**Background**

We lease and service robots that carry small orders to hotel rooms. Our hotels need one that brings meals, drinks and toiletries from reception to the guest's door, rides the lift alone, hands over the order and goes back to charge. Guests and children meet it without training, so it must look tidy and be safe to touch. Our technicians look after it on site. We need a hotel delivery robot with its charging dock.

**Goals**

- Carry 10 kg, in a closed compartment that takes a package 180 mm wide, 200 mm deep and 180 mm high. Its floor is at least 550 mm up, so that guests needn't stoop.
- Travel at 1 m/s or more, climb 1:12 ramps and cross 10 mm sills.
- Run 7 hours at an average of 60 W from a 48 V supply, then recharge by itself within 5 hours. It may arrive 10 mm off to either side of the dock.
- Notice people, furniture and low luggage ahead.
- Stop within 1 m of a passer-by's push on a stop control, and stay stopped until staff reset it. One person can then push it away.
- Keep the order locked without power; staff can still open it with a key.
- Hold half a litre of spilt drink.

**Constraints**

- At most 550 mm across and 1,100 mm high; at most 60 kg with the dock.
- The dock stands against a wall, at most 200 mm deep, and takes a standard IEC 60320 C13 mains cord.
- Empty, the robot must not overturn under 50 N at its top edge, from any direction.
- Battery, drive wheels and fuses are changed on site without taking the frame apart.
- Indoor use on carpet, tile and mopped floors.
- 3,000 a year. It is a middle-priced product: cost matters, but so do looks and repair time.

# The design

**What the floor asks**

I plan for a 48 kg robot, 58 kg loaded, or 569 N. A 1:12 ramp pulls back with 569 / 12 = 47 N. The sill is the harder case, because a castor must be pushed over it.

**Design decisions**

1. **Keep the driven wheels on the ground.** Two driven wheels on the middle line let a round robot turn on the spot. There is a castor ahead and one behind. With one castor only, the centre of mass over the axle would have no support on the other side. Rigid wheels fail too: a castor on a 10 mm sill lifts the frame's middle by 5 mm, and they hang free. So each wheel slides on two 12 mm rods, 15 mm up and 10 mm down.
   - Two springs a wheel, each pressed 30 mm at 1.96 N/mm, give 117 N. With about 7 kg of wheels and sliders, both tyres carry 304 N.
   - The tyre stands 41 mm outboard of the rods. Less the wheel's own 28 N, the tyre's 152 N would make plain bushes 39 mm apart, at friction 0.15, hold back 2 × 124 × 41/39 × 0.15 = 39 N. Linear ball bushes avoid it.
   - Soft springs would let the body lean, so a 12 mm anti-roll bar ties the sliders.

2. **Size the castors by the sill.** Each castor carries about 132 N. A 75 mm wheel meets 10 mm at 43 degrees and needs 132 × tan 43° = 123 N, which is friction 0.40 at the tyres. A 50 mm wheel would need 0.58.

3. **Catch the diagonal.** With a castor swung in, the edge from wheel to castor lies only 110 mm from the centre. Four castors at (±100, ±160) would sweep out to radius 248, and the skirt's mouth has 221. Four fixed 50 mm wheels fit at (±108, ±160), 6 mm above a level floor, so they don't scrub in turns. If one carries the whole loaded robot, its 7.94 mm steel journal sees 569 × 6.2 / 49 = 72 MPa.

4. **Put the motors in the wheels.** Only 77 mm lies between battery and tyre, and the guides need it. Hub motors of 8.5 N m leave it free. The ramp with 10 N of rolling drag takes 57/2 × 0.07 = 2.0 N m a wheel. Lifting both 140 mm wheels onto 10 mm together takes at most 191 × 0.036 = 6.9 N m each, with their springs pressed 10 mm further. From rest it also needs friction tan 31° = 0.60. One wheel alone also twists the anti-roll bar, but even under the robot's whole 569 N it would need 20.5 N m, and the peak is 25.5.

5. **Keep the weight low, and the skins out of the load path.** The 12 mm steel bottom plate weighs about 7 kg, and the 480 Wh battery sits in its middle. Pillars carry a 4 mm steel deck; eight 20 mm aluminium posts carry the compartment shelf and top plate. Load-bearing shells would save posts, but then a fuse change would open the frame.

6. **Open the door without reaching into the corridor.** A hinged door this wide would swing 300 mm toward the guest. A lowered one would take its domed roof through the load. This one is part of a round drum of radius 192 and turns 95 degrees about the robot's axis.
   - The 0.4 kg door needs about 0.06 N m to reach speed in 0.2 s. The worm motor gives 0.5 × 3 = 1.5 N m through a 20:60 belt.
   - The current limit and a slip hub protect fingers: 1.5 N m is 8 N at the door's edge.
   - Two 608 bearings, 19 mm apart, take the overhang of about 0.7 N m with some 40 N each. A belt pull of 100 N, 37 mm above the lower one, adds 100 × 37 / 19 = 195 N on the upper one.

7. **Fail locked, fail stopped.** A lock that needs 3 W to hold would use 72 Wh a day. A sprung bolt takes power only to open, and a keyed cable draws it by hand. The large pad on the door side presses a switch with two normally closed contacts. One drops a self-holding relay; the other tells the controller to brake at 1.5 m/s². A timer then cuts the drives. A latching button frees the wheels for pushing.

8. **See low and near.** The laser scanner looks out through a slot at 293 mm, over 240 degrees. A camera at 891 mm looks down at 45 degrees, to the floor about 0.8 m ahead of the skirt. Two ultrasonic pairs help it. A rear sensor watches while the robot backs off its dock.

9. **Charge only when docked.** Two flat contacts meet sprung ones. A magnet in the robot closes a reed switch in the dock, so bare contacts are dead. The 3 A charger lies flat on the dock's back plate to save depth.

10. **Lead cables past moving parts.** Wheel leads leave through the hollow axles to plugs on the battery cover, with ties that keep them off the springs. One trunk climbs inside the door's sweep. Where cables pass through the plates, the holes have grommets.

**Making 3,000 a year**

- Outer skins and liners: injection-moulded ABS, PC-ABS for the cap, PC for door and light ring. They need draft, even walls and rounded inside corners. The robot's white skins are painted.
- Plates and brackets: laser-cut and bent where needed; the steel ones are powder-coated or zinc-plated. This volume doesn't need press tools.
- Sliders and upper blocks: milled aluminium, with both bores cut in one set-up so that they stay parallel.
- Pivot parts: turned. Posts: sawn profile, tapped; the lower ones are also cross-drilled.
- Bought: hub motors, castors, battery, sensors, computers, door motor, lock, charger.

**Assembly and service**

1. Screw rods, pillars and battery cover to the bottom plate.
2. Lower the sliders, joined by the anti-roll bar, onto the rods; add guides, springs and upper blocks, then the castors.
3. Fit the equipped deck, slot liner, board shelves, compartment shelf and liner.
4. Fit the top plate with its door drive, then fascia, door, skirts and light ring.
5. Fit wheels, anti-tip wheels and battery from below.
6. Fit the sensor-side shell, cheeks, cap and screen; the door-side shell goes in last, then the side strips.

For the fuses, two strips pull off, four screws come out and the door-side shell draws off outward. A wheel is unplugged through the empty battery bay and, with its clamp off, drops out.

**Check against the brief**

- Payload and package: met; the tray has 218 mm of width, about 240 mm of depth at the package's width, and 216 mm of height, or 188 mm under the lamp at the back, less 3 mm where a 180 mm package stands on the tray's screw domes. Its floor is at 623 mm. 10 kg on a 100 mm strip of the shelf, 220 mm between posts, gives 98 × 220 / 4 / 267 = 20 MPa; the alloy yields at about 160.
- Speed: met, 1.2 m/s. Ramp: met on torque, 2.0 of 8.5 N m; it needs friction 57 / 304 = 0.19.
- 10 mm sill: to be tested; it needs friction 0.60 from rest, so a mopped floor calls for a run-up, planned at 0.4 m/s.
- 7 hours: 7 × 60 = 420 of 480 Wh, met with a new pack; an aged one is to be tested, and at 80%, the usual end of life, its 384 Wh miss it: the pack must be replaced at 88% or start with 525 Wh. Recharge: 10 Ah / 3 A = 3.3 h plus the taper, but the computers stay on and take part of the current, so this is to be tested.
- 10 mm docking error: to be tested; I estimate 14 mm.
- Noticing obstacles: to be tested. Safe to touch: missed while it drives, for want of a contact strip.
- Stop: 1.2² / (2 × 1.5) = 0.48 m, met by calculation; about 0.7 m if power fails, to be tested. It stays stopped until reset on a level floor: met. On a 1:12 ramp: missed, because it creeps on at an estimated 0.4 m/s. Pushing it away: about 10 N estimated, to be tested.
- Locked without power, key access: met.
- Spill: 55,500 mm² × 12 mm = 0.67 l, met at rest on a level floor. On a 1:12 ramp it holds less, at most 218 × 144 × 12 / 2 = 0.19 l: missed. The tray must be deeper: its centre of area lies 143 mm from the lowest edge, so 22 mm would hold 55,500 mm² × (22 − 143 / 12) mm = 0.56 l there. Braking at 1.5 m/s² tilts the liquid more, by 1 in 6.5; the depth for that has to be worked out.
- Size: 492 mm over the raised marks and 989 mm high, met. Mass: 51 kg with dock, met.
- Dock: 175 mm deep with contacts and screw heads, C14 inlet, met.
- 50 N push: straight ahead 471 × 0.14 / 0.97 = 68 N. The worst direction, with the springs giving way, is estimated at 55 N: to be tested.
- On-site changes: met for the fuses; missed for battery and drive wheels, for want of a stand. Carpet and mopped floors: to be tested. Cost: not costed, nor repair time measured; both are due before release. Riding the lift alone: not shown; the router needs a link to the lift's control, which has to be worked out with the buyer.

**Trade-offs, and what must change**

- There is no holding brake, so that staff can push the robot away. Without power, and after a stop, it creeps down a ramp. Each hub motor needs a spring-applied brake with a hand release that works without power. How hard it may grip at speed, and whether the power that holds it open fits into the 60 W average, have to be worked out.
- On the diagonal it rocks before an anti-tip wheel catches it; the push test must include this.
- The tyres' grip is taken from the castors, so braking harder than about 1.6 m/s² would start to lift the trailing one when empty; the controller keeps to 1.5. That margin is thin: the lifting point has to be measured.
- There is no bumper, and the battery comes out from below. A contact strip round the skirt, clear of the dock, the charge contacts and the service flap, must trip the stop; how its lead leaves the skirt and joins the pad's circuit has to be worked out, and from what speed it does so gently enough is to be tested. A stand must jack the 48 kg robot up, hold it there and catch the 4.3 kg battery, while a technician works below. The bottom plate is only 36 mm above the floor: where the stand takes hold, clear of battery and wheels, and how it keeps the robot from toppling have to be worked out.
- In deep carpet the anti-tip wheels may brush the pile. The hotels' deepest pile has to be asked for; if the wheels drag in it, they must sit higher.

The model that follows doesn't have the brakes, contact strip, stand or deeper tray yet. It can't be released without them.

design.py (build123d, millimetres) builds the pieces and their assembly, and ends with product, the parts list, where each made piece names the folder of its shop programs. Its other words: bodies: what moves as one, the first standing still; joins: how the copies of a body hold; joints: a tree, each at 0 in the pose drawn; holds_by: the pair that keeps a setting, or hand, or load; loose: taken away before the rest moves; flexible: thin and springy; stops: copies that meet at the end of a range; loops: pins that close a linkage; couples: gears, screws, belts and cables; followers: pushed along until they touch; rolls: how it runs on the floor; springs: their two ends; cables: drawn only; order: each copy with the way it comes from, and how far; show: about six seconds of the product at work; along: threaded on before the wire is fixed; carries: the load of its use; yearly: how many are made in a year; spec: the ratings, loads, sizes and flows of such a product; drives: what moves each axis; tools: tool points with their payload; harnesses: wires and cables with their ends, holds and runs, cut to length. Part 1 of 5:

FILE: design.py
"""Hotel delivery robot with its charging dock. The door faces -y, the sensors and the dock +y, the wheel axles lie along x."""
from functools import cache
from math import asin, atan2, cos, degrees, hypot, pi, radians, sin, sqrt, tan

from build123d import *


# Shells
WALL = 3.5
SEAM = 0.5
SKIRT_Z, RING_Z, BODY_Z, SILL_Z = 32, 218, 246, 632
SKIRT_PROFILE = [(227, SKIRT_Z + 1), (238.5, 75), (245, 145), (240.5, RING_Z)]  # radius, height
SKIRT_ROLL, SKIRT_MOUTH_R = 6, 221
LIP_H, LIP_T, LIP_PLAY = 5, 2, 0.4
SKIRT_TAB_W, SKIRT_SCREW_R, SKIRT_SCREW_ANGLES = 16, 212, (28, 54, 126, 152)
TAB_DRAFT = 0.01
MARK_DOTS = [(164, 18), (76, 16)]  # height, diameter
CONTACT_ZS, CONTACT_SLOT, MARK_HEIGHT = (131, 101), (38, 12), 1.2
REAR_EYE_Z, REAR_EYE_D = MARK_DOTS[0]  # on the door side the upper dot is the face of a range sensor
REAR_BARREL, REAR_BARREL_L, REAR_SEAT_YS, REAR_PLAY = 14, 20, (240.6, 245.2), 0.3
FLAP_YS, FLAP_ZS, FLAP_CORNER, FLAP_GAP = (-12, 102), (82, 168), 12, 1.2  # the service flap's opening in the left flank
FLAP_WALL, FLAP_DRAFT, FLAP_UNDERCUT, FLAP_SWING = 3, 0.012, 0.45, 78.5
FLAP_PIN_AT, FLAP_PIN_D, FLAP_PIN_ZS, FLAP_PIN_HOLES = (-231, 9), 3, (95, 155), (3.1, 3.3)  # holes in the panel and in the flap
FLAP_EAR, FLAP_EAR_ZS, FLAP_MAGNET, FLAP_MAGNET_AT, FLAP_BOSS_D = (9, 2), (100.2, 149), (6, 3), (40, 125), 9  # the ears have 1 mm of end play between the panel's tabs
RING_WALL = 3
WAIST_R, BODY_TAPER, BODY_FLARE = 210, 0.006, 24.7
PANEL_R = 198
SCOOP_ROWS = [(0, 413, 0, 355), (45, 425, 60, 373), (75, 452, 103, 420), (104, 497, 127, 478), (126, 556, 141, 546), (139, 632, 151, 628), (146, 716, 158, 714)]  # x, z on the panel; x, z on the body
OVAL_TOP, OVAL_CORNER, OVAL_SIDE, OVAL_BOTTOM = (51, 473), (75, 454), (45, 423), 411
OVAL_Z, OVAL_GAP = 444, 1.2
OVAL_FLOOR_Y, PAD_BACK_Y, PAD_WALL, PAD_TRAVEL = -166, -176, 2.5, 3
PAD_PINS, PAD_PIN_HOLE, PAD_WASHER = [(45, 463), (32, 427)], 7.8, (3.7, 11, 0.8)  # x, z; ISO 7093
PAD_PIP = (3, 1)  # diameter, height
SHELL_GATE_Z = 421  # of the sprue on the floor behind the pad
SLOPE = 12  # of the shoulders, the cap and the screen
SHOULDER_Z, BEVEL = 884, 4
BEVEL_TIP = 0.3  # radius where the cheeks' bevel runs out: a feather edge would not fill
JAMB_R, JAMB_TOP = 196, 812
ARCH = (JAMB_TOP - 10, 1.4, 0.8)  # foot, flare and pinch of the cap's arch: its sides lean 2.4 degrees for the mould's shut-off
JAMB_ROD_AT, JAMB_ROD_D, JAMB_ROD_ZS, JAMB_ROD_HOLE, JAMB_ROD_FORK = (159.4, -120), 3, (622, 824), 3.1, 3.5  # a hole in the cheek, a fork in the shell
LEDGE_T, LEDGE_Y, ROD_REST_Z, SHELL_LEDGE_Z, CHEEK_LEDGE_ZS = 2.2, -112, 620, 628, (637, 807)
CHEEK_CORNER = [(-86, 865.5, -87, 869.5), (-109, 856, -110, 860.5), (-123, 840, -124.5, 843), (-130, 815, -130, 816), (-133, 775, -132.6, 775), (-137.5, 714, -136.4, 714.5), (-146, 628, -144.6, 629), (-149, 600, -147.6, 602)]  # y, z outside; y, z inside
NECKLINE = [(0, 733), (13, 737), (23, 749), (32, 774), (38, 808), (43, 840), (49, 867), (57, 887), (66, 895)]  # degrees from the middle, height
SLOT_Z, SLOT_H, SLOT_Y, SLOT_END_R, SLOT_DRAFT = 293, 37, 12, 14, 0.6
STRIP_Z, STRIP_L, STRIP_W, STRIP_T = 600, 362, 38, 1.5
PEG_D, PEG_BORE, PEG_TIP, PEG_HOLE, PEG_RISE, PEG_GROMMET = 4.2, 2.1, 199, 5.5, 120, (4, 6.4, 9.5, 1.5)  # the grommet's bore, neck, flange and lip
CAP_R, CAP_RIM_Z, CAP_H, CAP_CREST = 204, 889, 64, 69
CAP_ROWS = [(-75, 204.9, 130, 2, 0), (-55, 204.7, 129.6, 2, 0), (-35, 204.5, 129.2, 2, 0), (-16, 204.3, 128.8, 2, 0), (0, CAP_R, 128.2, 2, 0), (16, 203, 127.4, 2.5, 0), (31, 200.5, 126, 3, 2), (44, 196, 124, 4, 5), (55, 189, 121, 6, 9), (64, 178, 116, 10, 13), (CAP_CREST, 162, 106, 17, 15)]  # height over the rim, radius, brow, corner radius, lean toward the door
DISH_ROWS = [(0, 140, 6), (7, 162, 14)]  # height over the glass, radius, lean toward the door
BROW_COVE = (6, 0.5, -54)  # behind the brow: radius, depth in the corner, and the angle of the corner's middle line
CAP_EDGE = [(50, 888), (-70, 858), (-112, JAMB_TOP + SEAM), (-150, JAMB_TOP + SEAM)]  # y, z of the lower edge behind the shoulders
GLASS_R, GLASS_BROW, GLASS_CORNER, GLASS_T = 136, 94, 28, 2
DISPLAY_Y, GLASS_PLAY = 12, 1.2
TAPE_R, TAPE_Y, TAPE_BROW, TAPE_W, TAPE_T = 135, -3, 95, 8, 1  # the closed ring that bonds and seals the glass
SCREEN_BOX = (170, 104, 16)
GRILLE_ANGLE, GRILLE_RINGS, GRILLE_STEP, GRILLE_D = 132, ((162, 5), (170, 6), (178, 5)), 3.5, 3
FASCIA_EDGE = [(215, 717), (199, 717), (175, 730), (120, 850), (50.5, 884)]  # y, z of the edge behind the neckline
RECESS_PROFILE = [(209, 928), (158, 877), (166, 838), (209, 805)]  # y, z
RECESS_WIDTHS = [(800, 64), (935, 89)]  # height, half width
CAMERA_WINDOW, CAMERA_Z, CAMERA_TILT = (110, 15), 891, 45
CAMERA_SCREW_X, CAMERA_SCREW_UP = 53, 21
CAMERA_BOX = (118, 42, 24)
SONAR_X, SONAR_PITCH, SONAR_Z, SONAR_D, SONAR_DISH = 32, 26, 790, 16, (24, 0.8)  # the dish round each pair: height, depth
DOOR_R, DOOR_HALF, DOOR_SWING = 192, 52, 95
DOOR_Z, DOOR_TOP, DOOR_HUB_R, DOOR_W, DOOR_WALL = 618, 909, 85, 300, 3
DOOR_SHOULDER = [(DOOR_R, 855), (187.5, 880), (173, 893), (147, 903), (112, DOOR_TOP)]  # radius, height
DOCK_W, DOCK_H, DOCK_FRONT, DOCK_BACK, DOCK_FOOT = 300, 327, 312, 416, 7
DOCK_CORNER, DOCK_EDGE, DOCK_WALL, DOCK_DRAFT = 18, 8, 3, 1.5
NOSE_TOP, NOSE_Y, NOSE_WINDOW = 195, 256, (74, 60)
CORD_PLUG, CORD_SLEEVE, CORD_D, CORD_RISE = (30, 22, 26), 12, 6.5, 120
RELIEF_Z, RELIEF_H, RELIEF_DEPTH = 115, 62, 8
NOSE_W, NOSE_TIP = 236, (110, 120)
CHEEK_STATIONS = [0, 41, 82, 115, 143, 166, 193, 233, 294, 381, 409]  # lengths along the cheek's edge
CAP_WALL, FASCIA_WALL, LINER_WALL, DOOR_GAP, STRIP_GAP = 3, 3, 3, 3.5, 0.05
RIB_T, RIB_OFFSET = 1.6, 4.5
BOSS_D, PILOT_D, INSERT_BOSS_D, INSERT_D, INSERT_L = 7, 2.8, 9, 5, 6
FASCIA_BOSSES = [(60, 752), (76, 790)]  # x, z
FASCIA_STAY, STAY_Y, STAY_W, STAY_H = (89, 872), 166, 14, 24  # x, z of the bosses beside the camera, and the top plate's tabs
SLOT_SCREW_X = 190

# Fasteners
CLEAR = {3: 3.4, 4: 4.5, 5: 5.5, 6: 6.6}  # ISO 273 medium
CLOSE = {4: 4.2, 6: 6.2}  # where a screw places the door
PITCH = {3: 0.5, 4: 0.7, 5: 0.8, 6: 1}  # ISO 261 coarse
LOOSE_HOLE = 5.2  # for M4 through mouldings
BUTTON_HEADS = {3: (5.7, 1.65, 2), 4: (7.6, 2.2, 2.5), 5: (9.5, 2.75, 3), 6: (10.5, 3.3, 4)}  # ISO 7380: diameter, height, key
CSK_HEAD = 8.96  # ISO 10642 M4
CLINCH_HOLE, CLINCH_BODY = {4: 5.4, 5: 6.4, 6: 8.7}, {4: (7.9, 2), 5: (8.7, 2), 6: (11, 4)}  # self-clinching nuts
STANDOFF_HOLE, STANDOFF_L = 4.2, 10
GROMMET_HOLE, GROMMET_BORE, GROMMET_D, GROMMET_LIP, GROMMET_BEAD = 25, 19, 31, 2, 0.8
TIE_SLOT, TIE_BRIDGE = (4.4, 8), 9

# Chassis
PLATE_Z, PLATE_T, PLATE_R = 36, 12, 220  # its weight keeps the centre of mass low
PLATE_TOP = PLATE_Z + PLATE_T
SKIRT_TAB_T = 3
WHEEL_D, WHEEL_W, WHEEL_X = 140, 45, 180
WHEEL_NOTCH, CLAMP_NOTCH = (152, 72), (97, 23)  # inner x, half width; the motor's lead has 25 mm to bend in on its way through
AXLE_Z = WHEEL_D / 2
AXLE_D, AXLE_FLATS, AXLE_BORE, AXLE_SEAT, AXLE_OUT = 15, 12, 7.5, 17, 58
DRUM_D, DRUM_BORE, STATOR_D, STATOR_W, STATOR_TEETH, AIR_GAP = 116, 105, 98, 26, 18, 0.5
TOOTH_W, COIL_RS, COIL_GAP, COIL_HEAD = 8.5, (32.5, 45.5), 0.5, 3
HUB_BEARING = (17, 35, 10)  # 6003
CASTOR_Y, CASTOR_D, CASTOR_W = 160, 75, 26
CASTOR_H, CASTOR_TRAIL, CASTOR_HUB, CASTOR_T, CASTOR_RACE, CASTOR_RACE_H = 100, 20, 32, 2.5, 50, 9
CASTOR_PLATE, CASTOR_HOLES, CASTOR_OPENING = (77, 67), (61.5, 51.5), 124
BRIDGE_T, BRIDGE_W, BRIDGE_SPAN, BRIDGE_L, BRIDGE_HOLES = 4, 72, 132, 200, (180, 40)
ANTI_TIP_X, ANTI_TIP_Y, ANTI_TIP_D, ANTI_TIP_W, ANTI_TIP_LIFT = 108, 160, 50, 12, 6  # a fixed wheel on each diagonal, clear of a level floor
ANTI_TIP_BORE, ANTI_TIP_HUB, ANTI_TIP_RIM, ANTI_TIP_NOTCH = 8, 14, 36, (16, 130)  # the plate's notch: width, inner y
STUB_BAR, STUB_L, STUB_TAIL, STUB_SCREW_XS = 14, 36, 1.5, (74, 91)  # the anti-tip axle's square shank, and its end beyond the clip
STUB_PLAY, STUB_END_PLAY, STUB_SEAT_PLAY = 0.06, 0.4, 0.2
STUB_JOURNAL = ANTI_TIP_W + STUB_END_PLAY
STUB_X, STUB_Z = ANTI_TIP_X - STUB_JOURNAL / 2, ANTI_TIP_LIFT + ANTI_TIP_D / 2
STUB_SEAT_W, STUB_SEAT_DEPTH = STUB_BAR + STUB_SEAT_PLAY, STUB_Z + STUB_BAR / 2 - PLATE_Z
GUIDE_X, GUIDE_PITCH, BUMP, DROOP = 139, 70, 15, 10
ROD_D, ROD_PLAY, ROD_SEAT, ROD_FOOT, ROD_FLATS = 12, 0.04, 6, 5, (11, 10, 22)  # spanner flats: across, and from and to under the top
BUSH_D, BUSH_L, BUSH_GROOVES, BUSH_SEAT, BUSH_SINK = 21, 30, (23, 1.3, 20), 21.03, 0.5  # linear ball bush LM12UU; its grooves: span, width, root
SPRING_SEAT, BUMP_BUFFER_D, REBOUND_BUFFER_D, BUFFER_GRIP = (15, 28, 2.5), 20, 26, 0.25  # the seat is a washer ISO 7089 M14
BLOCK_W, BLOCK_L, SLIDER_H, UPPER_BLOCK_H, CLAMP_GAP = 30, 104, 70, 22, 0.5
AXLE_GROOVE, BLOCK_COUNTERBORE, LEAD_IN = 15.2, (11, 6), 0.5
SLIDER_Z = AXLE_Z - AXLE_FLATS / 2 + CLAMP_GAP
CLAMP_T, CLAMP_L, CLAMP_HOLES, CLAMP_TAP = 8, 42, (16, 26), (10, 14)
SPRING_D, SPRING_WIRE, SPRING_COILS, SPRING_FREE = 27, 2.2, 8, 91  # 1.96 N/mm: 117 N on each wheel, and still 78 N at full droop
BAR_D, BAR_BEND, BAR_ARM, BAR_ARM_X, BAR_Z, BAR_END_PLAY = 12, 20, 100, 100, 98, 0.5  # anti-roll bar
BAR_BUSH_D, BAR_BUSH_L, BAR_BUSH_FLANGE, BAR_BUSH_LIP, BAR_BUSH_PRESS = 16, 16, 22, 2, 0.04
BAR_GUIDE_X, BAR_GUIDE_T, BAR_GUIDE_YS, BAR_GUIDE_H, BAR_GUIDE_SCREW_YS, BAR_SLOT, BAR_GUIDE_TAP = 72, 12, (91, 123), 70, (98, 116), 12.2, (15, 20)
PILLAR_D, PILLAR_FLATS, PILLAR_GRID, END_TAP = 21, 18, (280, 220), (15, 20)  # thread and drill depth
DECK_Z, DECK_T, DECK_R = 220, 4, 222
DECK_TOP = DECK_Z + DECK_T
UPPER_BLOCK_Z = DECK_Z - UPPER_BLOCK_H
ROD_L, PILLAR_L = UPPER_BLOCK_Z + ROD_SEAT + ROD_FOOT - PLATE_TOP, DECK_Z - PLATE_TOP
SPRING_Z = SLIDER_Z + SLIDER_H + SPRING_SEAT[2]
SPRING_L = UPPER_BLOCK_Z - SPRING_Z
BATTERY, BATTERY_PAD, BATTERY_SQUEEZE, BATTERY_LEAD_Y = (160, 124, 128), 6, 2, -20
BATTERY_PLUG, BATTERY_PLUG_FLANGE, BATTERY_PLUG_X, BATTERY_PLUG_IN = (30, 16, 12), (54, 22, 3), 21, 8
HATCH, HATCH_T, HATCH_HOLES = (208, 116), 3, (188, 84)
SHEET_T, COVER_PLAY, COVER_LIP, COVER_FOOT, COVER_HOLES = 2, 1, 20, 24, (132, 160)
COVER_H = BATTERY[2] + BATTERY_PAD - BATTERY_SQUEEZE - PLATE_T
TIE_MOUNT, TIE_MOUNT_Y, TIE_MOUNT_DROP = (12.5, 3.2), 42, 12  # size and height; on the cover's lips
PANEL_X, PANEL_T, PANEL_YS, PANEL_ZS = -210, 3, (-16, 104), (79, 172)  # the service panel behind the flap
PANEL_HANGER_YS, PANEL_FOOT, PANEL_SCREWS = (18, 70), 30, [(-190, 28), (-190, 60)]
PANEL_TAB_W, PANEL_TAB_RELIEF, PANEL_TAB_ZS = 8.5, 1.5, (97.5, 152.5)
SWITCH_AT, RESET_AT, WHEEL_RELEASE_AT, DOOR_RELEASE_AT = (86, 153), (86, 125), (86, 97), (58, 153)  # y, z
SWITCH_D, SWITCH_THREAD, SWITCH_L, RELEASE_CORE, RELEASE_PULL = 19, 22, 32, 12, 8
BOWDEN_D, BOWDEN_HOLE = 5, 10
BOWDEN_GROMMET = (BOWDEN_D, BOWDEN_HOLE, 14)  # bore, neck, flange
BOWDEN_AT, BOWDEN_DECK_AT, BOWDEN_NIPPLE = (-168, -38), (-125, -85), (8, 10, 18)  # the lock's nipple: diameter, length, height
HOMING_MAGNET, HOMING_MAGNET_Z = (12, 8), 168
CONTACT, CONTACT_FACE, CONTACT_SCREW_X, CONTACT_TAP = (34, 15, 10), 245.5, 10, (9, 12)
TERMINAL_SLEEVE = (4.3, 8, 5)  # bore, diameter, length
INSULATOR_W, INSULATOR_T, INSULATOR_ZS = 48, 4, (91, 161)
ANGLE_T, ANGLE_W, ANGLE_FOOT, ANGLE_LEG, ANGLE_HOLE_X, ANGLE_HOLE_Y = 4, 40, 34, 78, 11, 25
ANGLE_HOLE_Z = SLOT_Z - DECK_TOP
INSULATOR_Y = CONTACT_FACE - CONTACT[1] - INSULATOR_T
TERMINAL_Y = INSULATOR_Y + INSULATOR_T - TERMINAL_SLEEVE[2]

# Deck and frame
SCANNER_D, SCANNER_HOLE, SCANNER_Y, SCANNER_WINDOW = 70, 73, 150, (52, 85)
SCANNER_HOLES = (40, 40)
LED_R, LED_FLANGE_R, LED_WALL, LED_H, LED_W, LED_COUNT, LED_SCREW_R, LED_SCREW_ANGLES = 222, 208, 2.5, 18, 10, 120, 213, (20, 70, 110, 160)
FAN_AT, FAN_SIZE, FAN_H, FAN_HOLES = (0, -170), 60, 15, 50
RESISTOR_AT, RESISTOR_HOLES = (160, -68), [(-10.7, -20), (10.7, 20)]
DECK_GROMMETS = [(102, -55), (-102, -55), (0, BATTERY_LEAD_Y), (-75, -158), (75, -158)]
DECK_TIES = [(25, 45, 0), (-60, 50, 0), (112, -92, 90), (48, -165, 0), (48, 150, 0), (42, -141, 90), (-85, -100, 0), (-68, 10, 0), (-112, 78, 90), (-48, -180, 90), (90, TIE_MOUNT_Y, 0), (-90, TIE_MOUNT_Y, 0)]  # x, y, turn; the last two keep the wheels' cables off the springs
POST, POST_SLOT, POST_LIP, POST_CORE, POST_BORE = 20, 6, 1.8, 8.2, 5  # 20 series profile
LOWER_POSTS, UPPER_POSTS = [(110, -15), (110, -125)], [(149, 66), (149, -66)]
TRAY_ZS, TRAY_YS, TRAY_FLANGE, TRAY_SCREW_DROP, TRAY_PLAY = (348, 478), (-138, 112), 25, 16, 0.25
TRAY_GROMMET = (38, -22)
TRAY_HALF = LOWER_POSTS[0][0] - POST / 2 - TRAY_PLAY
UNIT_AT, UNIT_HOLES, COMPUTER, CONVERTER = (0, 60), (100, 60), (140, 100, 42), (120, 76, 32)
ROUTER_AT, ROUTER_HOLES, ROUTER = (0, -80), (80, 50), (100, 70, 26)
IMU, IMU_HOLES = (38, 26, 14), [(-14, 0), (14, 0)]
BOARD_T, BOARD_EDGE = 1.6, 5
POWER_BOARD, POWER_BOARD_AT = (150, 90), (0, -87)
MOTION_BOARD, MOTION_BOARD_AT = (120, 84), (0, -80)
DOOR_BOARD, DOOR_BOARD_AT = (90, 96), (-85, 22)
SHELF_Z, SHELF_T, SHELF_R = 608, 4, 192
SHELF_TOP = SHELF_Z + SHELF_T
TRUNK_AT, CAMERA_LEAD_AT = (-156, 39), (-62, 140)
BRACKET_X, BRACKET_W, BRACKET_FOOT, BRACKET_LEG, BRACKET_HOLES, BRACKET_SCREW = 204, 38, 52, 158, (54, 149), (162, 10)
SHELL_SCREW_Y, SHELL_SCREW_SINK = 10, 0.6
BRACKET_Z = SHELF_Z - SHEET_T
SHELL_SCREW_ZS = sorted(BRACKET_Z + side * h for h in BRACKET_HOLES for side in (1, -1))
PEG_ZS = [BRACKET_Z - PEG_RISE, BRACKET_Z + PEG_RISE]
SENSOR_BRACKET_Y, SENSOR_BRACKET_W, SENSOR_BRACKET_STEM, SENSOR_BRACKET_FOOT, SENSOR_BRACKET_ZS = 175, 168, 84, 32, (738, 803)
SENSOR_BRACKET_SCREW, SONAR_SCREW_X, SONAR_BOX, SONAR_TIP = (30, 154), 17, (45, 8, 20), 198
STOP_BARREL, STOP_BARREL_L, STOP_BODY, STEM = 22, 8.5, (29, 30), 10

# Compartment and door drive
LINER_BACK, LINER_W, LINER_H, LINER_CORNER, LINER_R, LINER_DRAFT, LINER_LIFT = 105, 262, 224, 20, 182.5, 1, 6
LINER_RESTS, KEY_HOLE = [(0, -20), (0, -150)], 9
LINER_SCREWS, LAMP, LAMP_Z = [(95, -70), (95, 60)], (160, 6, 14), 200
DRIP_W, DRIP_BACK, DRIP_R, DRIP_H, DRIP_FLARE, DRIP_WALL, DRIP_DOME = 220, 94, 177, 14, 4, 2, (11, 3)  # the drip tray's floor, rim and domes
TRACK_RS, TRACK_T, TRACK_H, TRACK_SCREW_R, TRACK_SCREW_ANGLES = (177, 183.5, 186.5, 192), 3, 18, 180.5, (-48, 0, 48, 98, 143)
TRACK_OVERRUN = 1  # degrees
TRACK_GATE, LED_GATE, GATE_RELIEF = (TRACK_RS[1] + 1.5, DOOR_SWING / 2 - 85), (LED_R - 3, 90), 16  # radius and angle of the sprues; the notch under each stub
TOP_Z, TOP_T, TOP_R, TOP_YS, GUARD_W, GUARD_H = 855, 3, 184, (-103, 114), 200, 36
TOP_TIES = [(84, 5, 0), (20, -36, 90), (-48, 98, 0)]  # x, y, turn
TOP_FACE = TOP_Z + TOP_T
CAP_POSTS, CAP_POST_L, WELL_D = [(45, 88), (-76, 86), (-110, -42)], 65, 11
CAP_POST_TOP = TOP_FACE + CAP_POST_L
PIVOT_BEARING, BEARING_SEAT = (8, 22, 7), 21.99  # 608 in an M7 seat
HOUSING_D, HOUSING_H, HOUSING_BORE, HOUSING_SCREW_R, HOUSING_TAP, PIVOT_HOLE = 40, 26, 19, 15.5, (8, 11), 18
PIVOT_SPACER, CLIP_GROOVE, CLIP_SLOT, CLIP_T, SHAFT_TAIL = 3, 7, 0.95, 0.9, 2.8  # DIN 6799
HUB_D, HUB_T, HUB_PILOT, HUB_SCREW_R = 27, 6, 8, 9
PULLEY_HUB, PULLEY_FACE, PULLEY_L, BELT_W, BELT_PITCH = 7, 7, 16, 6, 2  # GT2
DOOR_TEETH, MOTOR_TEETH, BELT_CENTRES = 60, 20, 58.6  # belt 200 long
SLIP_HUB_D, SLIP_SLEEVE, SLIP_NUT = 28, 14, (24, 3.5)
PULLEY_Z = TOP_FACE + HOUSING_H + PIVOT_SPACER
SHAFT_L = HOUSING_H + PIVOT_SPACER + PULLEY_L
SHAFT_FLAT, SHAFT_FLAT_ZS = 0.4, (SHAFT_L - PULLEY_L + 1, SHAFT_L - PULLEY_L + PULLEY_HUB - 1)
CARRIER_T, CARRIER_R, CARRIER_HALF, DOOR_SCREW_R, DOOR_SCREW_ANGLES = 4, 106, 32, 97, (-25, 0, 25)
GEARBOX, GEARBOX_END, GEARBOX_HOLES, MOTOR_D, MOTOR_L, MOTOR_SHAFT = (46, 32, 25), 14.5, (33, 18), 24.4, 46, (6, 5.5, 14)
MOTOR_BRACKET_SPAN, MOTOR_BRACKET_L, MOTOR_BRACKET_HOLES, BELT_TAKE_UP = 38, 74, (30, 62), 3
GEARBOX_MID = GEARBOX[0] / 2 - GEARBOX_END
END_SWITCH, END_SWITCH_R, END_SWITCH_ANGLES, END_SWITCH_HOLES = (18, 18, 49), 62, (-38, 124), [(-5, 0), (5, 0)]  # the first stands under the edge of the shut door's carrier
LOCK, LOCK_R, LOCK_ANGLE, LOCK_HOLES, BOLT_D, BOLT_HOLE, BOLT_STROKE = (24, 22, 46), 62, 25, [(-8, 0), (8, 0)], 6, 8.5, 6
BOLT_BEVEL = (5.5, 4.6)  # across, down
SPEAKER_AT, SPEAKER, SPEAKER_HOLES, SPEAKER_POST_L = (-120, 104), (44, 36, 22), [(-16, 0), (16, 0)], 80

# Sockets of the bought units
SOCKET_SIZES = {"USB-A": (12.5, 5.1, 12), "USB-C": (8.4, 2.6, 6.5), "RJ45": (11.9, 6.9, 13), "pluggable 3.81 2": (8.6, 7.4, 6), "pluggable 3.81 5": (20, 7.4, 6), "pluggable 5.08 2": (10.4, 8.6, 8), "JST XH 7": (20, 5.9, 5), "JST PH 4": (10, 4.7, 4.5), "JST PH 3": (8, 4.7, 4.5)}  # width, height, depth
SOCKETS = {  # plug, mouth, way out and row, in the unit's coordinates
    "Navigation computer": [("pluggable 3.81 5", (-TRAY_GROMMET[0], -COMPUTER[1] / 2, 20), (0, -1, 0), (1, 0, 0)), ("USB-A", (-COMPUTER[0] / 2, -20, 14), (-1, 0, 0), (0, 1, 0)), ("USB-A", (-55, COMPUTER[1] / 2, 14), (0, 1, 0), (1, 0, 0)), ("RJ45", (57, -COMPUTER[1] / 2, 16), (0, -1, 0), (1, 0, 0))],
    "Router": [("pluggable 3.81 2", (-ROUTER[0] / 2, 10, 13), (-1, 0, 0), (0, 1, 0)), ("RJ45", (ROUTER[0] / 2, -15, 13), (1, 0, 0), (0, 1, 0))],
    "Converter": [("pluggable 5.08 2", (-TRAY_GROMMET[0], -CONVERTER[1] / 2, 14), (0, -1, 0), (1, 0, 0)), ("pluggable 3.81 2", (-CONVERTER[0] / 2, -20, 14), (-1, 0, 0), (0, 1, 0))],
    "Depth camera": [("USB-C", (CAMERA_BOX[0] / 2, 5, -14), (1, 0, 0), (0, 1, 0))],
    "Ultrasonic sensor": [("JST PH 4", (0, 0, 0), (0, 0, -1), (1, 0, 0))],
    "Rear sensor": [("JST PH 3", (0, 0, REAR_BARREL_L), (0, 0, 1), (1, 0, 0))],
    "Screen computer": [("JST XH 7", (-70, 0, -GLASS_T - SCREEN_BOX[2]), (0, 0, -1), (0, 1, 0))],
}

# Dock
DOCK_BOSSES, DOCK_POST_L, DOCK_BASE, DOCK_FEET = [(131, 45), (131, 300)], 90, (260, 100), [(115, 328), (115, 409)]
DOCK_BLOCK, DOCK_BLOCK_Y, DOCK_BLOCK_SCREW_X = (48, 26, 52), NOSE_Y + 12, 45
DOCK_BLOCK_Z = sum(CONTACT_ZS) / 2
DOCK_GATE = (-DOCK_W / 2, DOCK_FOOT + DOCK_H / 2)  # x, z of the gate behind the housing's rim
CHARGER, CHARGER_Z, CHARGER_HOLES = (160, 40, 95), 230, (120, 60)
DOCK_REED, DOCK_REED_AT = (32, 12, 7), (22, 158)  # x, z: beside the homing magnet, where its field runs along the reed
INLET_Y, INLET_Z, INLET_X, INLET_CUT, INLET_FACE = 388, 62, 143, (27.5, 20), (31, 24)  # IEC 60320 C14
INLET_PINS, INLET_DEPTH, INLET_TAB = [(-7, -2), (7, -2), (0, 2)], 16, (0.8, 6.3, 8)  # IEC 60320 C14, seen from outside: line left, neutral right, earth above
EARTH_AT, EARTH_STUD_L, EARTH_WASHER, EARTH_LUG, NUT_H, DOCK_RUN = (90, 130), 16, 0.5, 0.8, 3.2, 500
KEYHOLE_AT, KEYHOLE = (100, 288), (10, 5, 12)  # for two 4.5 mm screws in the wall: eye, slot, rise


# Shapes that several pieces share

UP = (Align.CENTER, Align.CENTER, Align.MIN)
DOWN = (Align.CENTER, Align.CENTER, Align.MAX)
RISE = tan(radians(SLOPE))
SCREEN_PLANE = Plane((0, 0, CAP_RIM_Z + CAP_H), (1, 0, 0), (0, -sin(radians(SLOPE)), cos(radians(SLOPE))))
CAMERA_PLANE = Plane((0, RECESS_PROFILE[1][0] + CAMERA_Z - RECESS_PROFILE[1][1], CAMERA_Z), (-1, 0, 0), (0, cos(radians(CAMERA_TILT)), -sin(radians(CAMERA_TILT))))
PANEL_PLANE = Plane.YZ.offset(PANEL_X)


def at_y(y):
    """The upright plane at y, with x and z as its own x and y; it faces the door side."""
    return Plane.XZ.offset(-y)


def polar(r, angle):
    return r * cos(radians(angle)), r * sin(radians(angle))


def both(points):
    """The points and their mirror images across x = 0."""
    return [(side * p[0], *p[1:]) for p in points for side in (1, -1)]


def grid(dx, dy, at=(0, 0)):
    return [(at[0] + i * dx / 2, at[1] + k * dy / 2) for i in (-1, 1) for k in (-1, 1)]


def slab(x, y, z, mode=Mode.ADD):
    """A box between the given limits."""
    with Locations((sum(x) / 2, sum(y) / 2, sum(z) / 2)):
        Box(abs(x[1] - x[0]), abs(y[1] - y[0]), abs(z[1] - z[0]), mode=mode)


def pegs(plane, points, d, length, mode=Mode.ADD):
    """Cylinders that stand on a plane, or hang under it if the length is negative."""
    with Locations(plane):
        with Locations(*points):
            Cylinder(d / 2, abs(length), align=UP if length > 0 else DOWN, mode=mode)


def holes(plane, points, d, depth):
    pegs(plane, points, d, depth, Mode.SUBTRACT)


def turned(*profile):
    """Revolves an outline of (radius, z) about z."""
    with BuildSketch(Plane.XZ) as section:
        Polygon(*profile, align=None)
    revolve(section.sketch.faces(), Axis.Z)


def across(profile, half=300, mode=Mode.ADD):
    """Extrudes an outline of (y, z) to both sides along x."""
    with BuildSketch(Plane.YZ) as section:
        Polygon(*profile, align=None)
    extrude(section.sketch, amount=half, both=True, mode=mode)


def body_r(z):
    """The body's radius: a slight taper, and a cubic flare from the sill down to the light ring."""
    return WAIST_R + BODY_TAPER * (SILL_Z - z) + BODY_FLARE * max(0, (SILL_Z - z) / (SILL_Z - BODY_Z)) ** 3


@cache
def body_skin(inset, facing=-90):
    with BuildPart() as skin:
        for z in range(BODY_Z - 40, 1000, 95):
            with BuildSketch(Plane.XY.offset(z).rotated((0, 0, facing + 180))):
                Circle(body_r(z) - inset)
        loft()
    return skin.part


def band_edges(inner, outer, inset=0):
    """The two edges of a bevel band, run out past the faces that it joins and sunk by inset."""
    low, high = [], []
    for k, (a, b) in enumerate(zip(inner, outer)):
        along = outer[min(k + 1, len(outer) - 1)] - outer[max(k - 1, 0)]
        sink = along.cross(b - a).normalized() * inset
        run_out = (b - a).normalized() * 16
        low.append(a - run_out + sink)
        high.append(b + run_out + sink)
    return low, high


def banded(loops):
    """A solid ruled through open curves, each shut by a straight line."""
    wires = [Wire([Edge.make_spline(loop, parameters=list(range(len(loop)))), Edge.make_line(loop[-1], loop[0])]) for loop in loops]
    return Solid.make_loft(wires, ruled=True)


def oval(y, grow):
    with BuildSketch(at_y(y)) as outline:
        with BuildLine():
            corner, side, top = (OVAL_CORNER[0] + 1.4 * grow, OVAL_CORNER[1]), (OVAL_SIDE[0] + 0.5 * grow, OVAL_SIDE[1] - 0.85 * grow), (OVAL_TOP[0] + 0.4 * grow, OVAL_TOP[1] + grow)
            belly = Spline((-corner[0], corner[1]), (-side[0], side[1]), (0, OVAL_BOTTOM - grow), side, corner)
            FilletPolyline(belly @ 1, top, (-top[0], top[1]), belly @ 0, radius=12 + grow)
        make_face()
    return outline.sketch


@cache
def door_side_skin(inset):
    """The body with the U scoop and the pocket of the stop pad."""
    rows = [(-a, b, -c, d) for a, b, c, d in SCOOP_ROWS[:0:-1]] + SCOOP_ROWS
    low, high = band_edges([Vector(x, -sqrt(PANEL_R**2 - x**2), z) for x, z, _, _ in rows], [Vector(x, -sqrt(body_r(z) ** 2 - x**2), z) for _, _, x, z in rows], inset)
    with BuildPart() as scoop:
        add(banded([[Vector(p.X, -60, p.Z) for p in low], low, high, [Vector(p.X, -300, p.Z) for p in high]]))
        Cylinder(PANEL_R - inset, 1000, align=UP, mode=Mode.SUBTRACT)
        fillet(scoop.edges().sort_by_distance((0, -PANEL_R, SCOOP_ROWS[0][1]))[0], WALL / 2 + inset)
    with BuildPart() as pocket:
        loft([oval(OVAL_FLOOR_Y + inset, inset - 0.4), oval(-215, inset + 0.4)])
        fillet(pocket.edges() - pocket.faces().sort_by(Axis.Y)[0].edges(), WALL / 2 + inset)
    with BuildPart() as skin:
        add(body_skin(inset))
        split(bisect_by=Plane.XY.offset(SILL_Z + 40), keep=Keep.BOTTOM)
        add(scoop.part, mode=Mode.SUBTRACT)
        if inset:
            fillet(skin.edges(Select.NEW).sort_by(SortBy.LENGTH)[-1], WALL / 2)
        add(pocket.part, mode=Mode.SUBTRACT)
        if inset:
            fillet(skin.edges(Select.NEW), WALL / 2)
    return skin.part


def side_ribs(side, heights):
    """Pairs of ribs inside the side seams, which bear on the shell brackets. side: the sign of y."""
    with BuildPart() as ribs:
        with BuildSketch(Plane.YZ):
            with Locations(*[(0, z + dz) for z in heights for dz in (-RIB_OFFSET, RIB_OFFSET)]):
                Polygon(*[(side * y, side * z) for y, z in ((-1, -RIB_T / 2), (70, -RIB_T), (70, RIB_T), (-1, RIB_T / 2))], align=None)
        extrude(amount=250, both=True)
        slab((-BRACKET_X, BRACKET_X), (-100, 100), (0, 1000), Mode.SUBTRACT)
    return ribs.part


def jamb_ledges(heights):
    """Ledges behind both door jambs, clear of the door's path"""
    with BuildPart() as ledges:
        for z in heights:
            across([(LEDGE_Y, z - LEDGE_T / 2), (LEDGE_Y, z + LEDGE_T / 2), (LEDGE_Y - 50, z + LEDGE_T / 2 + 0.9), (LEDGE_Y - 50, z - LEDGE_T / 2 - 0.9)])
        Cylinder(JAMB_R + 0.3, 1000, align=UP, mode=Mode.SUBTRACT)
    return ledges.part


def shell_screw_seats(side, heights, xs=(1, -1)):
    """The top faces of the countersunk screws under the side strips."""
    return [Plane((s * (round(body_r(z), 1) - SHELL_SCREW_SINK), side * SHELL_SCREW_Y, z), z_dir=(s, 0, 0)).location for z in heights for s in xs]


def shell_screw_holes(seats):
    with BuildPart() as countersink:
        turned((0, 3), (CSK_HEAD / 2 + 3, 3), (CLEAR[4] / 2, (CLEAR[4] - CSK_HEAD) / 2), (CLEAR[4] / 2, -8), (0, -8))
    with Locations(*seats):
        add(countersink.part, rotation=(0, 0, 35), mode=Mode.SUBTRACT)


def peg_holes(seats):
    """For the pegs of the side strips"""
    with Locations(*seats):
        Cylinder(PEG_HOLE / 2, 3 * WALL, rotation=(0, 0, 35), mode=Mode.SUBTRACT)


def screw_bosses(plane, points, length, d=BOSS_D):
    """Screw bosses; their mouths lie on the plane and their roots under it."""
    with BuildPart() as bosses:
        with Locations(plane):
            with Locations(*points):
                Cone(d / 2 + length * tan(radians(0.6)), d / 2, length, align=DOWN)
    return bosses.part

# Outer pieces


def skirt_section(inset):
    """The barrel of the skirt with its rolled lower edge and the lip that enters the light ring."""
    lip_r = SKIRT_PROFILE[-1][0] - RING_WALL - LIP_PLAY - inset * LIP_T / WALL
    points = [(r - inset, z) for r, z in SKIRT_PROFILE]
    points[0], points[-1] = (points[0][0] + 0.3 * inset, points[0][1] + inset), (points[-1][0] + 0.1 * inset, RING_Z - inset)
    with BuildSketch() as section:
        with BuildLine():
            flank = Spline(*points)
            Polyline(flank @ 1, (lip_r, RING_Z - 0.9 * inset), (lip_r - 1.4, RING_Z + 2 * LIP_H), (0, RING_Z + 25), (0, SKIRT_Z - 17 + inset), flank @ 0)
        make_face()
        if not inset:
            fillet(section.vertices().sort_by_distance(points[0])[0], SKIRT_ROLL)
    return section.sketch


@cache
def skirt_skin(inset):
    with BuildPart() as skin:
        with BuildSketch(Plane.XZ.rotated((0, 0, -90))):
            add(skirt_section(inset))
        revolve(axis=Axis.Z)
    return skin.part


@cache
def flap_outline(inset):
    """The opening of the service flap, through the left flank. It widens inward, most at the tail, which swings in."""
    with BuildPart() as opening:
        for depth in (-4, 40):
            grow = 2 * FLAP_DRAFT * depth - inset
            tail, tip = FLAP_YS[0] + inset - FLAP_UNDERCUT * depth, FLAP_YS[1] + grow
            low, high = FLAP_ZS[0] - grow, FLAP_ZS[1] + grow
            with BuildSketch(Plane.YZ.offset(depth - SKIRT_PROFILE[2][0])) as outline:
                Polygon(*[(y, low + FLAP_DRAFT * y) for y in (tail, tip)], *[(y, high - FLAP_DRAFT * y) for y in (tip, tail)], align=None)
                fillet(outline.vertices(), FLAP_CORNER - inset)
        loft(ruled=True)
    return opening.part


def flap_notch(open_slots):
    """The opening as each half of the skirt has it: the door side's half is drawn turned round."""
    return flap_outline(0).rotate(Axis.Z, 0 if open_slots else 180)


def rear_sensor_hole():
    inner, outer = REAR_SEAT_YS
    with BuildPart() as hole:
        with Locations(at_y(outer) * Pos(0, REAR_EYE_Z)):
            Cone((REAR_BARREL + REAR_PLAY) / 2, REAR_BARREL / 2 + REAR_PLAY, outer - inner, align=UP)
    return hole.part


def skirt_half(open_slots, drilled=True):
    screws = [polar(SKIRT_SCREW_R, a) for a in SKIRT_SCREW_ANGLES]
    with BuildPart() as tabs:
        for x, y in screws:
            rim = sqrt(PLATE_R**2 - x**2) - y
            for run, width in ((-SKIRT_TAB_W / 2, SKIRT_TAB_W - 2), (45, SKIRT_TAB_W + 2)):
                low, high = PLATE_Z - SKIRT_TAB_T - TAB_DRAFT * (run - 2), PLATE_Z + TAB_DRAFT * (run - 1.6 * rim)
                with BuildSketch(at_y(y + run)):
                    with Locations((x, (low + high) / 2)):
                        Rectangle(width, high - low)
            loft()
        Cylinder(SKIRT_MOUTH_R + 4, 2 * PLATE_Z, align=UP, mode=Mode.INTERSECT)
    with BuildPart() as marks:
        with BuildSketch(at_y(230)):
            for z, d in MARK_DOTS if open_slots else MARK_DOTS[1:]:
                with Locations((0, z)):
                    Circle(d / 2)
            if not open_slots:
                with Locations(*[(0, z) for z in CONTACT_ZS]):
                    RectangleRounded(*CONTACT_SLOT, 3)
        extrude(amount=-20, taper=1)
    raised, hollow = (marks.part & skirt_skin(inset).moved(Pos(Y=MARK_HEIGHT)) for inset in (0, WALL))
    with BuildPart() as skirt:
        add(skirt_skin(0))
        add(raised)
        slab((-300, 300), (SEAM / 2, 300), (0, RING_Z + LIP_H), Mode.INTERSECT)
        add(skirt_skin(WALL), mode=Mode.SUBTRACT)
        add(hollow, mode=Mode.SUBTRACT)
        Cylinder(SKIRT_MOUTH_R, 100, mode=Mode.SUBTRACT)
        add(tabs.part)
        if drilled:
            holes(Plane.XY.offset(PLATE_Z), screws, LOOSE_HOLE, -10)
        if open_slots:
            with BuildSketch(at_y(230)):
                with Locations(*[(0, z) for z in CONTACT_ZS]):
                    RectangleRounded(*CONTACT_SLOT, 3)
            extrude(amount=-20, taper=-1, mode=Mode.SUBTRACT)
        else:  # flat seats for the rear sensor's rim and nut
            with Locations(at_y(REAR_SEAT_YS[1]) * Pos(0, REAR_EYE_Z)):
                Cone(REAR_EYE_D / 2, REAR_EYE_D / 2 + 1, WALL / 2, align=UP)
            with Locations(at_y(REAR_SEAT_YS[0]) * Pos(0, REAR_EYE_Z)):
                Cone(REAR_EYE_D / 2 + 2, REAR_EYE_D / 2 + 1, WALL / 2, align=DOWN)
            add(rear_sensor_hole(), mode=Mode.SUBTRACT)
        add(flap_notch(open_slots), mode=Mode.SUBTRACT)
    return skirt.part


def make_door_side_skirt():
    return skirt_half(False)


def make_sensor_side_skirt():
    return skirt_half(True)


def make_service_flap(drilled=True):
    """A push on its tail swings it out; its magnet holds it shut against the service panel."""
    (pin_x, pin_y), (ear_w, ear_t), (magnet_d, magnet_l), reach = FLAP_PIN_AT, FLAP_EAR, FLAP_MAGNET, 40
    with BuildPart() as inside:
        with BuildSketch(Plane.YZ.offset(pin_x + ear_w / 2)):
            with Locations(*[(pin_y, z) for z in FLAP_EAR_ZS]):
                Rectangle(ear_w, ear_t)
        extrude(amount=-reach, taper=-0.6)
        with Locations(PANEL_PLANE * Pos(*FLAP_MAGNET_AT)):
            Cone(FLAP_BOSS_D / 2 + FLAP_DRAFT * reach, FLAP_BOSS_D / 2, reach, align=DOWN)
            Cone(magnet_d / 2 + 0.03, magnet_d / 2 + 0.07, magnet_l, align=DOWN, mode=Mode.SUBTRACT)
            Cone(magnet_d / 2 - 0.4 - FLAP_DRAFT * reach, magnet_d / 2 - 0.4, reach, align=DOWN, mode=Mode.SUBTRACT)
        add(skirt_skin(FLAP_WALL / 2), mode=Mode.INTERSECT)
    with BuildPart() as flap:
        add(skirt_skin(0))
        add(flap_outline(FLAP_GAP), mode=Mode.INTERSECT)
        add(skirt_skin(FLAP_WALL), mode=Mode.SUBTRACT)
        add(inside.part)
        if drilled:
            for z in FLAP_EAR_ZS:
                holes(Plane.XY.offset(z - ear_t), [FLAP_PIN_AT], FLAP_PIN_HOLES[1], 2 * ear_t)
    return flap.part


def ring_profile():
    foot, top = SKIRT_PROFILE[-1][0], body_r(BODY_Z)
    lip = top - WALL - LIP_PLAY
    return [(foot, RING_Z), (top, BODY_Z), (lip, BODY_Z), (lip - 1.2, BODY_Z + LIP_H), (lip - 1.2 - LIP_T, BODY_Z + LIP_H), (lip - 0.6 - LIP_T, BODY_Z - RING_WALL), (top - RING_WALL + 0.4, BODY_Z - RING_WALL), (foot - RING_WALL, RING_Z)]


def make_light_ring():
    with BuildPart() as ring:
        turned(*ring_profile())
    return ring.part


def ribbed(hollow, ledge_zs, screw_zs):
    """The hollow of a door-side piece, less its ledges with their rounded roots, and its ribs"""
    with BuildPart() as room:
        add(hollow)
        add(jamb_ledges(ledge_zs), mode=Mode.SUBTRACT)
        fillet([root for root in room.edges(Select.NEW) if root.length > 2 * LEDGE_T], LEDGE_T / 2)
        add(side_ribs(-1, screw_zs), mode=Mode.SUBTRACT)
    return room.part


def make_door_side_shell(drilled=True):
    with BuildPart() as shell:
        add(door_side_skin(0))
        slab((-300, 300), (-300, -SEAM / 2), (BODY_Z, SILL_Z), Mode.INTERSECT)
        add(ribbed(door_side_skin(WALL), [ROD_REST_Z, SHELL_LEDGE_Z], SHELL_SCREW_ZS[:2]), mode=Mode.SUBTRACT)
        holes(at_y(OVAL_FLOOR_Y), [(0, OVAL_Z)], STOP_BARREL + 0.3, -2 * WALL)  # 22 mm panel hole, IEC 60947-5-1
        holes(at_y(OVAL_FLOOR_Y), both(PAD_PINS), PAD_PIN_HOLE, -2 * WALL)
        with BuildSketch(Plane.XY.offset(SHELL_LEDGE_Z)):  # forks for the jamb rods, open to the back: the shell draws off under cheeks and cap
            with Locations(*both([JAMB_ROD_AT])):
                Polygon(*[(side * (JAMB_ROD_FORK / 2 + 0.05 * y), y) for side, y in ((-1, -JAMB_ROD_FORK / 2), (1, -JAMB_ROD_FORK / 2), (1, 10), (-1, 10))], align=None)
        extrude(amount=LEDGE_T, both=True, mode=Mode.SUBTRACT)
        if drilled:
            shell_screw_holes(shell_screw_seats(-1, SHELL_SCREW_ZS[:2]))
            peg_holes(shell_screw_seats(-1, PEG_ZS[:1]))
    return shell.part


@cache
def cheek_outline(inset):
    """All that lies within the bevelled edge of the right cheek."""
    rows = [(y, SHOULDER_Z + RISE * y, y, SHOULDER_Z + BEVEL + RISE * y) for y in (25, -15, -55)] + CHEEK_CORNER
    low, high = band_edges([Vector(sqrt((body_r(z) - WALL) ** 2 - y**2), y, z) for _, _, y, z in rows], [Vector(sqrt(body_r(z) ** 2 - y**2), y, z) for y, z, _, _ in rows], -inset)
    wires = []
    for loop in ([Vector(60, p.Y, p.Z) for p in low], low, high, [Vector(300, p.Y, p.Z) for p in high]):
        heel = Vector(loop[0].X, 60, 560)
        wires.append(Wire([Edge.make_spline(loop, parameters=CHEEK_STATIONS), Edge.make_line(loop[-1], heel), Edge.make_line(heel, loop[0])]))
    return Solid.make_loft(wires, ruled=True)


def cheek_room(inset):
    """The hollow behind the right cheek and its door jamb."""
    with BuildPart() as jamb:
        slab((100, 250), (-200, -100), (SILL_Z - 26, JAMB_TOP))
        add(cheek_outline(0.85 * inset), mode=Mode.SUBTRACT)
        Cylinder(JAMB_R, 1000, align=UP, mode=Mode.SUBTRACT)
    with BuildPart() as room:
        add(body_skin(inset))
        add(jamb.part, mode=Mode.SUBTRACT)
        fillet(room.edges(Select.NEW).sort_by(Axis.X)[-1], WALL / 2)
    return room.part


@cache
def make_right_cheek(drilled=True):
    with BuildPart() as cheek:
        add(body_skin(0))
        slab((0, 300), (-300, -SEAM / 2), (SILL_Z + SEAM, 920), Mode.INTERSECT)
        add(ribbed(cheek_room(WALL), CHEEK_LEDGE_ZS, SHELL_SCREW_ZS[2:]), mode=Mode.SUBTRACT)
        add(cheek_outline(0), mode=Mode.INTERSECT)
        fillet(max((edge for edge in cheek.edges() if edge.bounding_box().min.Z > JAMB_TOP - 1), key=lambda edge: edge.length), BEVEL_TIP)
        if drilled:
            shell_screw_holes(shell_screw_seats(-1, SHELL_SCREW_ZS[2:], (1,)))
            peg_holes(shell_screw_seats(-1, PEG_ZS[1:], (1,)))
            for z in CHEEK_LEDGE_ZS:
                holes(Plane.XY.offset(z - LEDGE_T), [JAMB_ROD_AT], JAMB_ROD_HOLE, 2 * LEDGE_T)
    return cheek.part


def make_left_cheek(drilled=True):
    with BuildPart() as cheek:
        mirror(make_right_cheek(drilled), Plane.YZ)
    return cheek.part


@cache
def scanner_slot(grow):
    flare = 260 * tan(radians(SLOT_DRAFT))
    back, half = SLOT_Y - grow, SLOT_H / 2 + grow
    with BuildPart() as slot:
        with BuildSketch(Plane.YZ) as section:
            Polygon((back, SLOT_Z - half), (back + 260, SLOT_Z - half - flare), (back + 260, SLOT_Z + half + flare), (back, SLOT_Z + half), align=None)
            fillet(section.vertices().group_by(Axis.X)[0], SLOT_END_R + grow)
        extrude(amount=300, both=True)
    return slot.part


def neckline():
    """All that lies over the bevelled upper edge of the sensor-side shell."""
    half = NECKLINE + [(a, SHOULDER_Z + RISE * WAIST_R * cos(radians(a))) for a in (78, 89, 100)]
    line = [(-a, z) for a, z in half[:0:-1]] + half
    outer = [Vector(*polar(body_r(z), 90 - a), z) for a, z in line]
    low, high = [], []
    for k, p in enumerate(outer):
        out = Vector(p.X, p.Y).normalized()
        lean = (outer[min(k + 1, len(line) - 1)] - outer[max(k - 1, 0)]).cross(out).normalized() * BEVEL - out * WALL
        low.append(p - lean * 0.6)
        high.append(p + lean * 1.6)
    bevel = Face.make_surface_from_curves(*[Edge.make_spline(edge, parameters=list(range(len(line)))) for edge in (low, high)])
    return Solid.extrude(bevel, (0, 0, 250))


def make_sensor_side_shell(drilled=True):
    with BuildPart() as shell:
        add(body_skin(0, 90))
        slab((-300, 300), (SEAM / 2, 300), (BODY_Z, 920), Mode.INTERSECT)
        add(body_skin(WALL, 90) - side_ribs(1, SHELL_SCREW_ZS), mode=Mode.SUBTRACT)
        add(neckline(), mode=Mode.SUBTRACT)
        add(scanner_slot(0), mode=Mode.SUBTRACT)
        if drilled:
            shell_screw_holes(shell_screw_seats(1, SHELL_SCREW_ZS))
            peg_holes(shell_screw_seats(1, PEG_ZS))
    return shell.part


def make_slot_liner():
    with BuildPart() as liner:
        add(scanner_slot(LINER_WALL))
        add(body_skin(WALL + SEAM, 90), mode=Mode.INTERSECT)
        add(scanner_slot(0), mode=Mode.SUBTRACT)
        holes(Plane.XY.offset(SLOT_Z), [(0, SCANNER_Y)], SCANNER_HOLE, -40)
        holes(at_y(SLOT_Y + 1), both([(SLOT_SCREW_X, SLOT_Z)]), LOOSE_HOLE, 10)
    return liner.part


def make_side_strip():
    with BuildPart() as strip:
        with BuildSketch(Plane.YZ.offset(WAIST_R - 10)):
            with Locations((0, STRIP_Z)):
                SlotOverall(STRIP_L, STRIP_W, rotation=90)
        extrude(amount=30)
        add(body_skin(-STRIP_T, 0), mode=Mode.INTERSECT)
        add(body_skin(-STRIP_GAP, 0), mode=Mode.SUBTRACT)
        for y, z in both([(SHELL_SCREW_Y, z) for z in PEG_ZS]):  # pegs that push into rubber grommets
            with Locations(Plane.YZ.offset(PEG_TIP) * Pos(y, z)):
                Cone(PEG_D / 2 - 0.05, PEG_D / 2 + 0.1, body_r(z) + STRIP_T / 3 - PEG_TIP, align=UP)
                Cone(PEG_BORE / 2, PEG_BORE / 2 - 0.15, body_r(z) - STRIP_T / 3 - PEG_TIP, align=UP, mode=Mode.SUBTRACT)
        chamfer([edge for edge in strip.edges().group_by(Axis.X)[0] if edge.radius > (PEG_BORE + PEG_D) / 4], 0.3)
    return strip.part


@cache
def fascia_skin(inset):
    """The drum of the fascia with the camera's recess."""
    (low, low_w), (high, high_w) = RECESS_WIDTHS
    with BuildPart() as recess:
        for y, spread in ((140, inset - 8), (220, inset + 6)):
            with BuildSketch(at_y(y)):
                Polygon((-low_w - spread, low - 10), (low_w + spread, low - 10), (high_w + spread, high + 10), (-high_w - spread, high + 10), align=None)
        loft()
        with BuildSketch(Plane.YZ) as section:
            Polygon(*RECESS_PROFILE, align=None)
            fillet(section.vertices().sort_by(Axis.X)[:2], 5)
            if inset:
                offset(amount=inset, kind=Kind.INTERSECTION)
        extrude(amount=150, both=True, mode=Mode.INTERSECT)
        left, *_, right = recess.faces().sort_by(Axis.X)
        fillet([edge for edge in left.edges() + right.edges() if edge.center().Y < CAP_R], FASCIA_WALL / 2 + inset)
    with BuildPart() as skin:
        pegs(Plane.XY.offset(650), [(0, 0)], 2 * (CAP_R - inset), 350)
        add(recess.part, mode=Mode.SUBTRACT)
        if inset == FASCIA_WALL:
            fillet(skin.edges(Select.NEW), FASCIA_WALL / 2)
    return skin.part


def fascia_outline():
    return FASCIA_EDGE + [(y, CAP_RIM_Z - SEAM + RISE * y) for y in (FASCIA_EDGE[-1][0], FASCIA_EDGE[0][0])]


def sonar_dishes():
    height, depth = SONAR_DISH
    with BuildPart() as dishes:
        with BuildSketch(at_y(CAP_R + 1)):
            with Locations(*both([(SONAR_X, SONAR_Z)])):
                SlotCenterToCenter(SONAR_PITCH, height)
        extrude(amount=14, taper=2)
        Cylinder(CAP_R - depth, 1000, align=UP, mode=Mode.SUBTRACT)
    return dishes.part


def make_sensor_fascia(drilled=True):
    rows = [(SENSOR_BRACKET_Y, both(FASCIA_BOSSES)), (STAY_Y, both([FASCIA_STAY]))]
    with BuildPart() as bosses:
        for y, points in rows:
            add(screw_bosses(at_y(y), points, 30))
        Cylinder(CAP_R - 1, 1000, align=UP, mode=Mode.INTERSECT)
    with BuildPart() as fascia:
        add(fascia_skin(0))
        across(fascia_outline(), mode=Mode.INTERSECT)
        add(fascia_skin(FASCIA_WALL), mode=Mode.SUBTRACT)
        add(sonar_dishes(), mode=Mode.SUBTRACT)
        add(bosses.part)
        for y, points in rows:
            for x, z in points:
                holes(at_y(y), [(x, z)], PILOT_D, y - round(sqrt((CAP_R - FASCIA_WALL) ** 2 - x**2)))
        with Locations(at_y(CAP_R - 14)):
            with Locations(*both([(SONAR_X + dx, SONAR_Z) for dx in (-SONAR_PITCH / 2, SONAR_PITCH / 2)])):
                Cone(SONAR_D / 2 + 0.4, SONAR_D / 2 + 0.7, 16, align=DOWN, mode=Mode.SUBTRACT)
        for y, grow in ((150, 1.4), (190, 0)):
            with BuildSketch(at_y(y)):
                with Locations((0, CAMERA_Z)):
                    SlotOverall(CAMERA_WINDOW[0] + grow, CAMERA_WINDOW[1] - 1 + grow)
        loft(mode=Mode.SUBTRACT)
        if drilled:
            holes(CAMERA_PLANE.offset(1), both([(CAMERA_SCREW_X, CAMERA_SCREW_UP)]), CLEAR[3], -FASCIA_WALL - 1.5)
    return fascia.part


def d_shape(plane, r, brow, corner, lean):
    """A circle, as seen from above, cut off by the brow."""
    with BuildSketch(plane) as outline:
        with Locations((0, -lean)):
            Circle(r)
        with Locations((0, -brow - r)):
            Rectangle(3 * r, 2 * r, mode=Mode.SUBTRACT)
        fillet(outline.vertices().group_by(Axis.Y)[0], corner)
        scale(by=(1, 1 / cos(radians(SLOPE)), 1), about=(0, 0, 0))
    return outline.sketch


@cache
def cap_skin(inset):
    """The dome of the cap, with the shallow dish that holds the glass and runs out over the brow."""
    sections = []
    for k, (h, r, brow, corner, lean) in enumerate(CAP_ROWS):
        below, above = CAP_ROWS[max(k - 1, 0)], CAP_ROWS[min(k + 1, len(CAP_ROWS) - 1)]
        tilt, brow_tilt = (atan2(below[i] - above[i], above[0] - below[0]) for i in (1, 2))
        plane = Plane((0, 0, CAP_RIM_Z + h - inset * sin(tilt)), SCREEN_PLANE.x_dir, SCREEN_PLANE.z_dir)
        sections.append(d_shape(plane, r - inset * cos(tilt), brow - inset * cos(brow_tilt), max(corner - inset, 1), lean))
    with BuildPart() as skin:
        loft(sections)
        loft([d_shape(SCREEN_PLANE.offset(h - 1.4 * inset), r + inset / 3, r - 4, 5, lean) for h, r, lean in DISH_ROWS], mode=Mode.SUBTRACT)
    return skin.part


def cap_outline(lift=0):
    edge = [(y, CAP_RIM_Z + RISE * y) for y in (300, CAP_EDGE[0][0] + 0.4)] + [(CAP_EDGE[0][0] - 0.6, CAP_EDGE[0][1])] + CAP_EDGE[1:] + [(-300, CAP_EDGE[-1][1])]
    return [(y, z + lift) for y, z in edge] + [(-300, 1100), (300, 1100)]


@cache
def door_skin(inset, foot=DOOR_Z - 60, flare=0, pinch=0):
    """flare widens it at the foot; pinch draws it in at the knee, where the shoulder starts."""
    (knee_r, knee_z), *dome = [(r - inset * cos(radians(a)), z - inset * sin(radians(a))) for (r, z), a in zip(DOOR_SHOULDER, (0, 30, 60, 75, 90))]
    with BuildPart() as skin:
        with BuildSketch(Plane.YZ):
            with BuildLine():
                shoulder = Spline((knee_r - pinch, knee_z), *dome, tangents=(((flare + pinch) / (foot - knee_z), 1), (-1, 0)))
                Polyline(shoulder @ 1, (0, DOOR_TOP - inset), (0, foot), (knee_r + flare, foot), shoulder @ 0)
            make_face()
        revolve(axis=Axis.Z)
    return skin.part


def cap_wells(inset):
    """The screw wells under the glass"""
    with BuildPart() as wells:
        with Locations(*[(x, y, CAP_POST_TOP + CAP_WALL - inset) for x, y in CAP_POSTS]):
            Cone(WELL_D / 2 + inset, WELL_D / 2 + inset + 1, 60, align=UP)
        split(bisect_by=SCREEN_PLANE.offset(-inset), keep=Keep.BOTTOM)
    return wells.part


def cap_room():
    """The hollow of the cap, with a cove in the corner behind the brow"""
    radius, depth, angle = BROW_COVE
    with BuildPart() as room:
        add(cap_skin(CAP_WALL))
        corner = room.edges().sort_by_distance(SCREEN_PLANE.from_local_coords((0, -GLASS_BROW)))[0]
        with BuildSketch(Plane.YZ.shift_origin((0, corner.center().Y, corner.center().Z))):
            Circle(radius / 2 - depth)
            with Locations(polar(radius + depth, angle)):
                Circle(radius, mode=Mode.SUBTRACT)
        extrude(amount=corner.length / 2 - 1, both=True, mode=Mode.SUBTRACT)
    return room.part


def glass_seat():
    with BuildPart() as seat:
        loft([d_shape(SCREEN_PLANE.offset(h), GLASS_R + play, GLASS_BROW + play, GLASS_CORNER + play, DISH_ROWS[0][2]) for h, play in ((-GLASS_T, GLASS_PLAY), (2, 2 * GLASS_PLAY))])
        fillet(seat.faces().sort_by(SCREEN_PLANE.location.z_axis)[0].edges(), CAP_WALL / 2)
    return seat.part
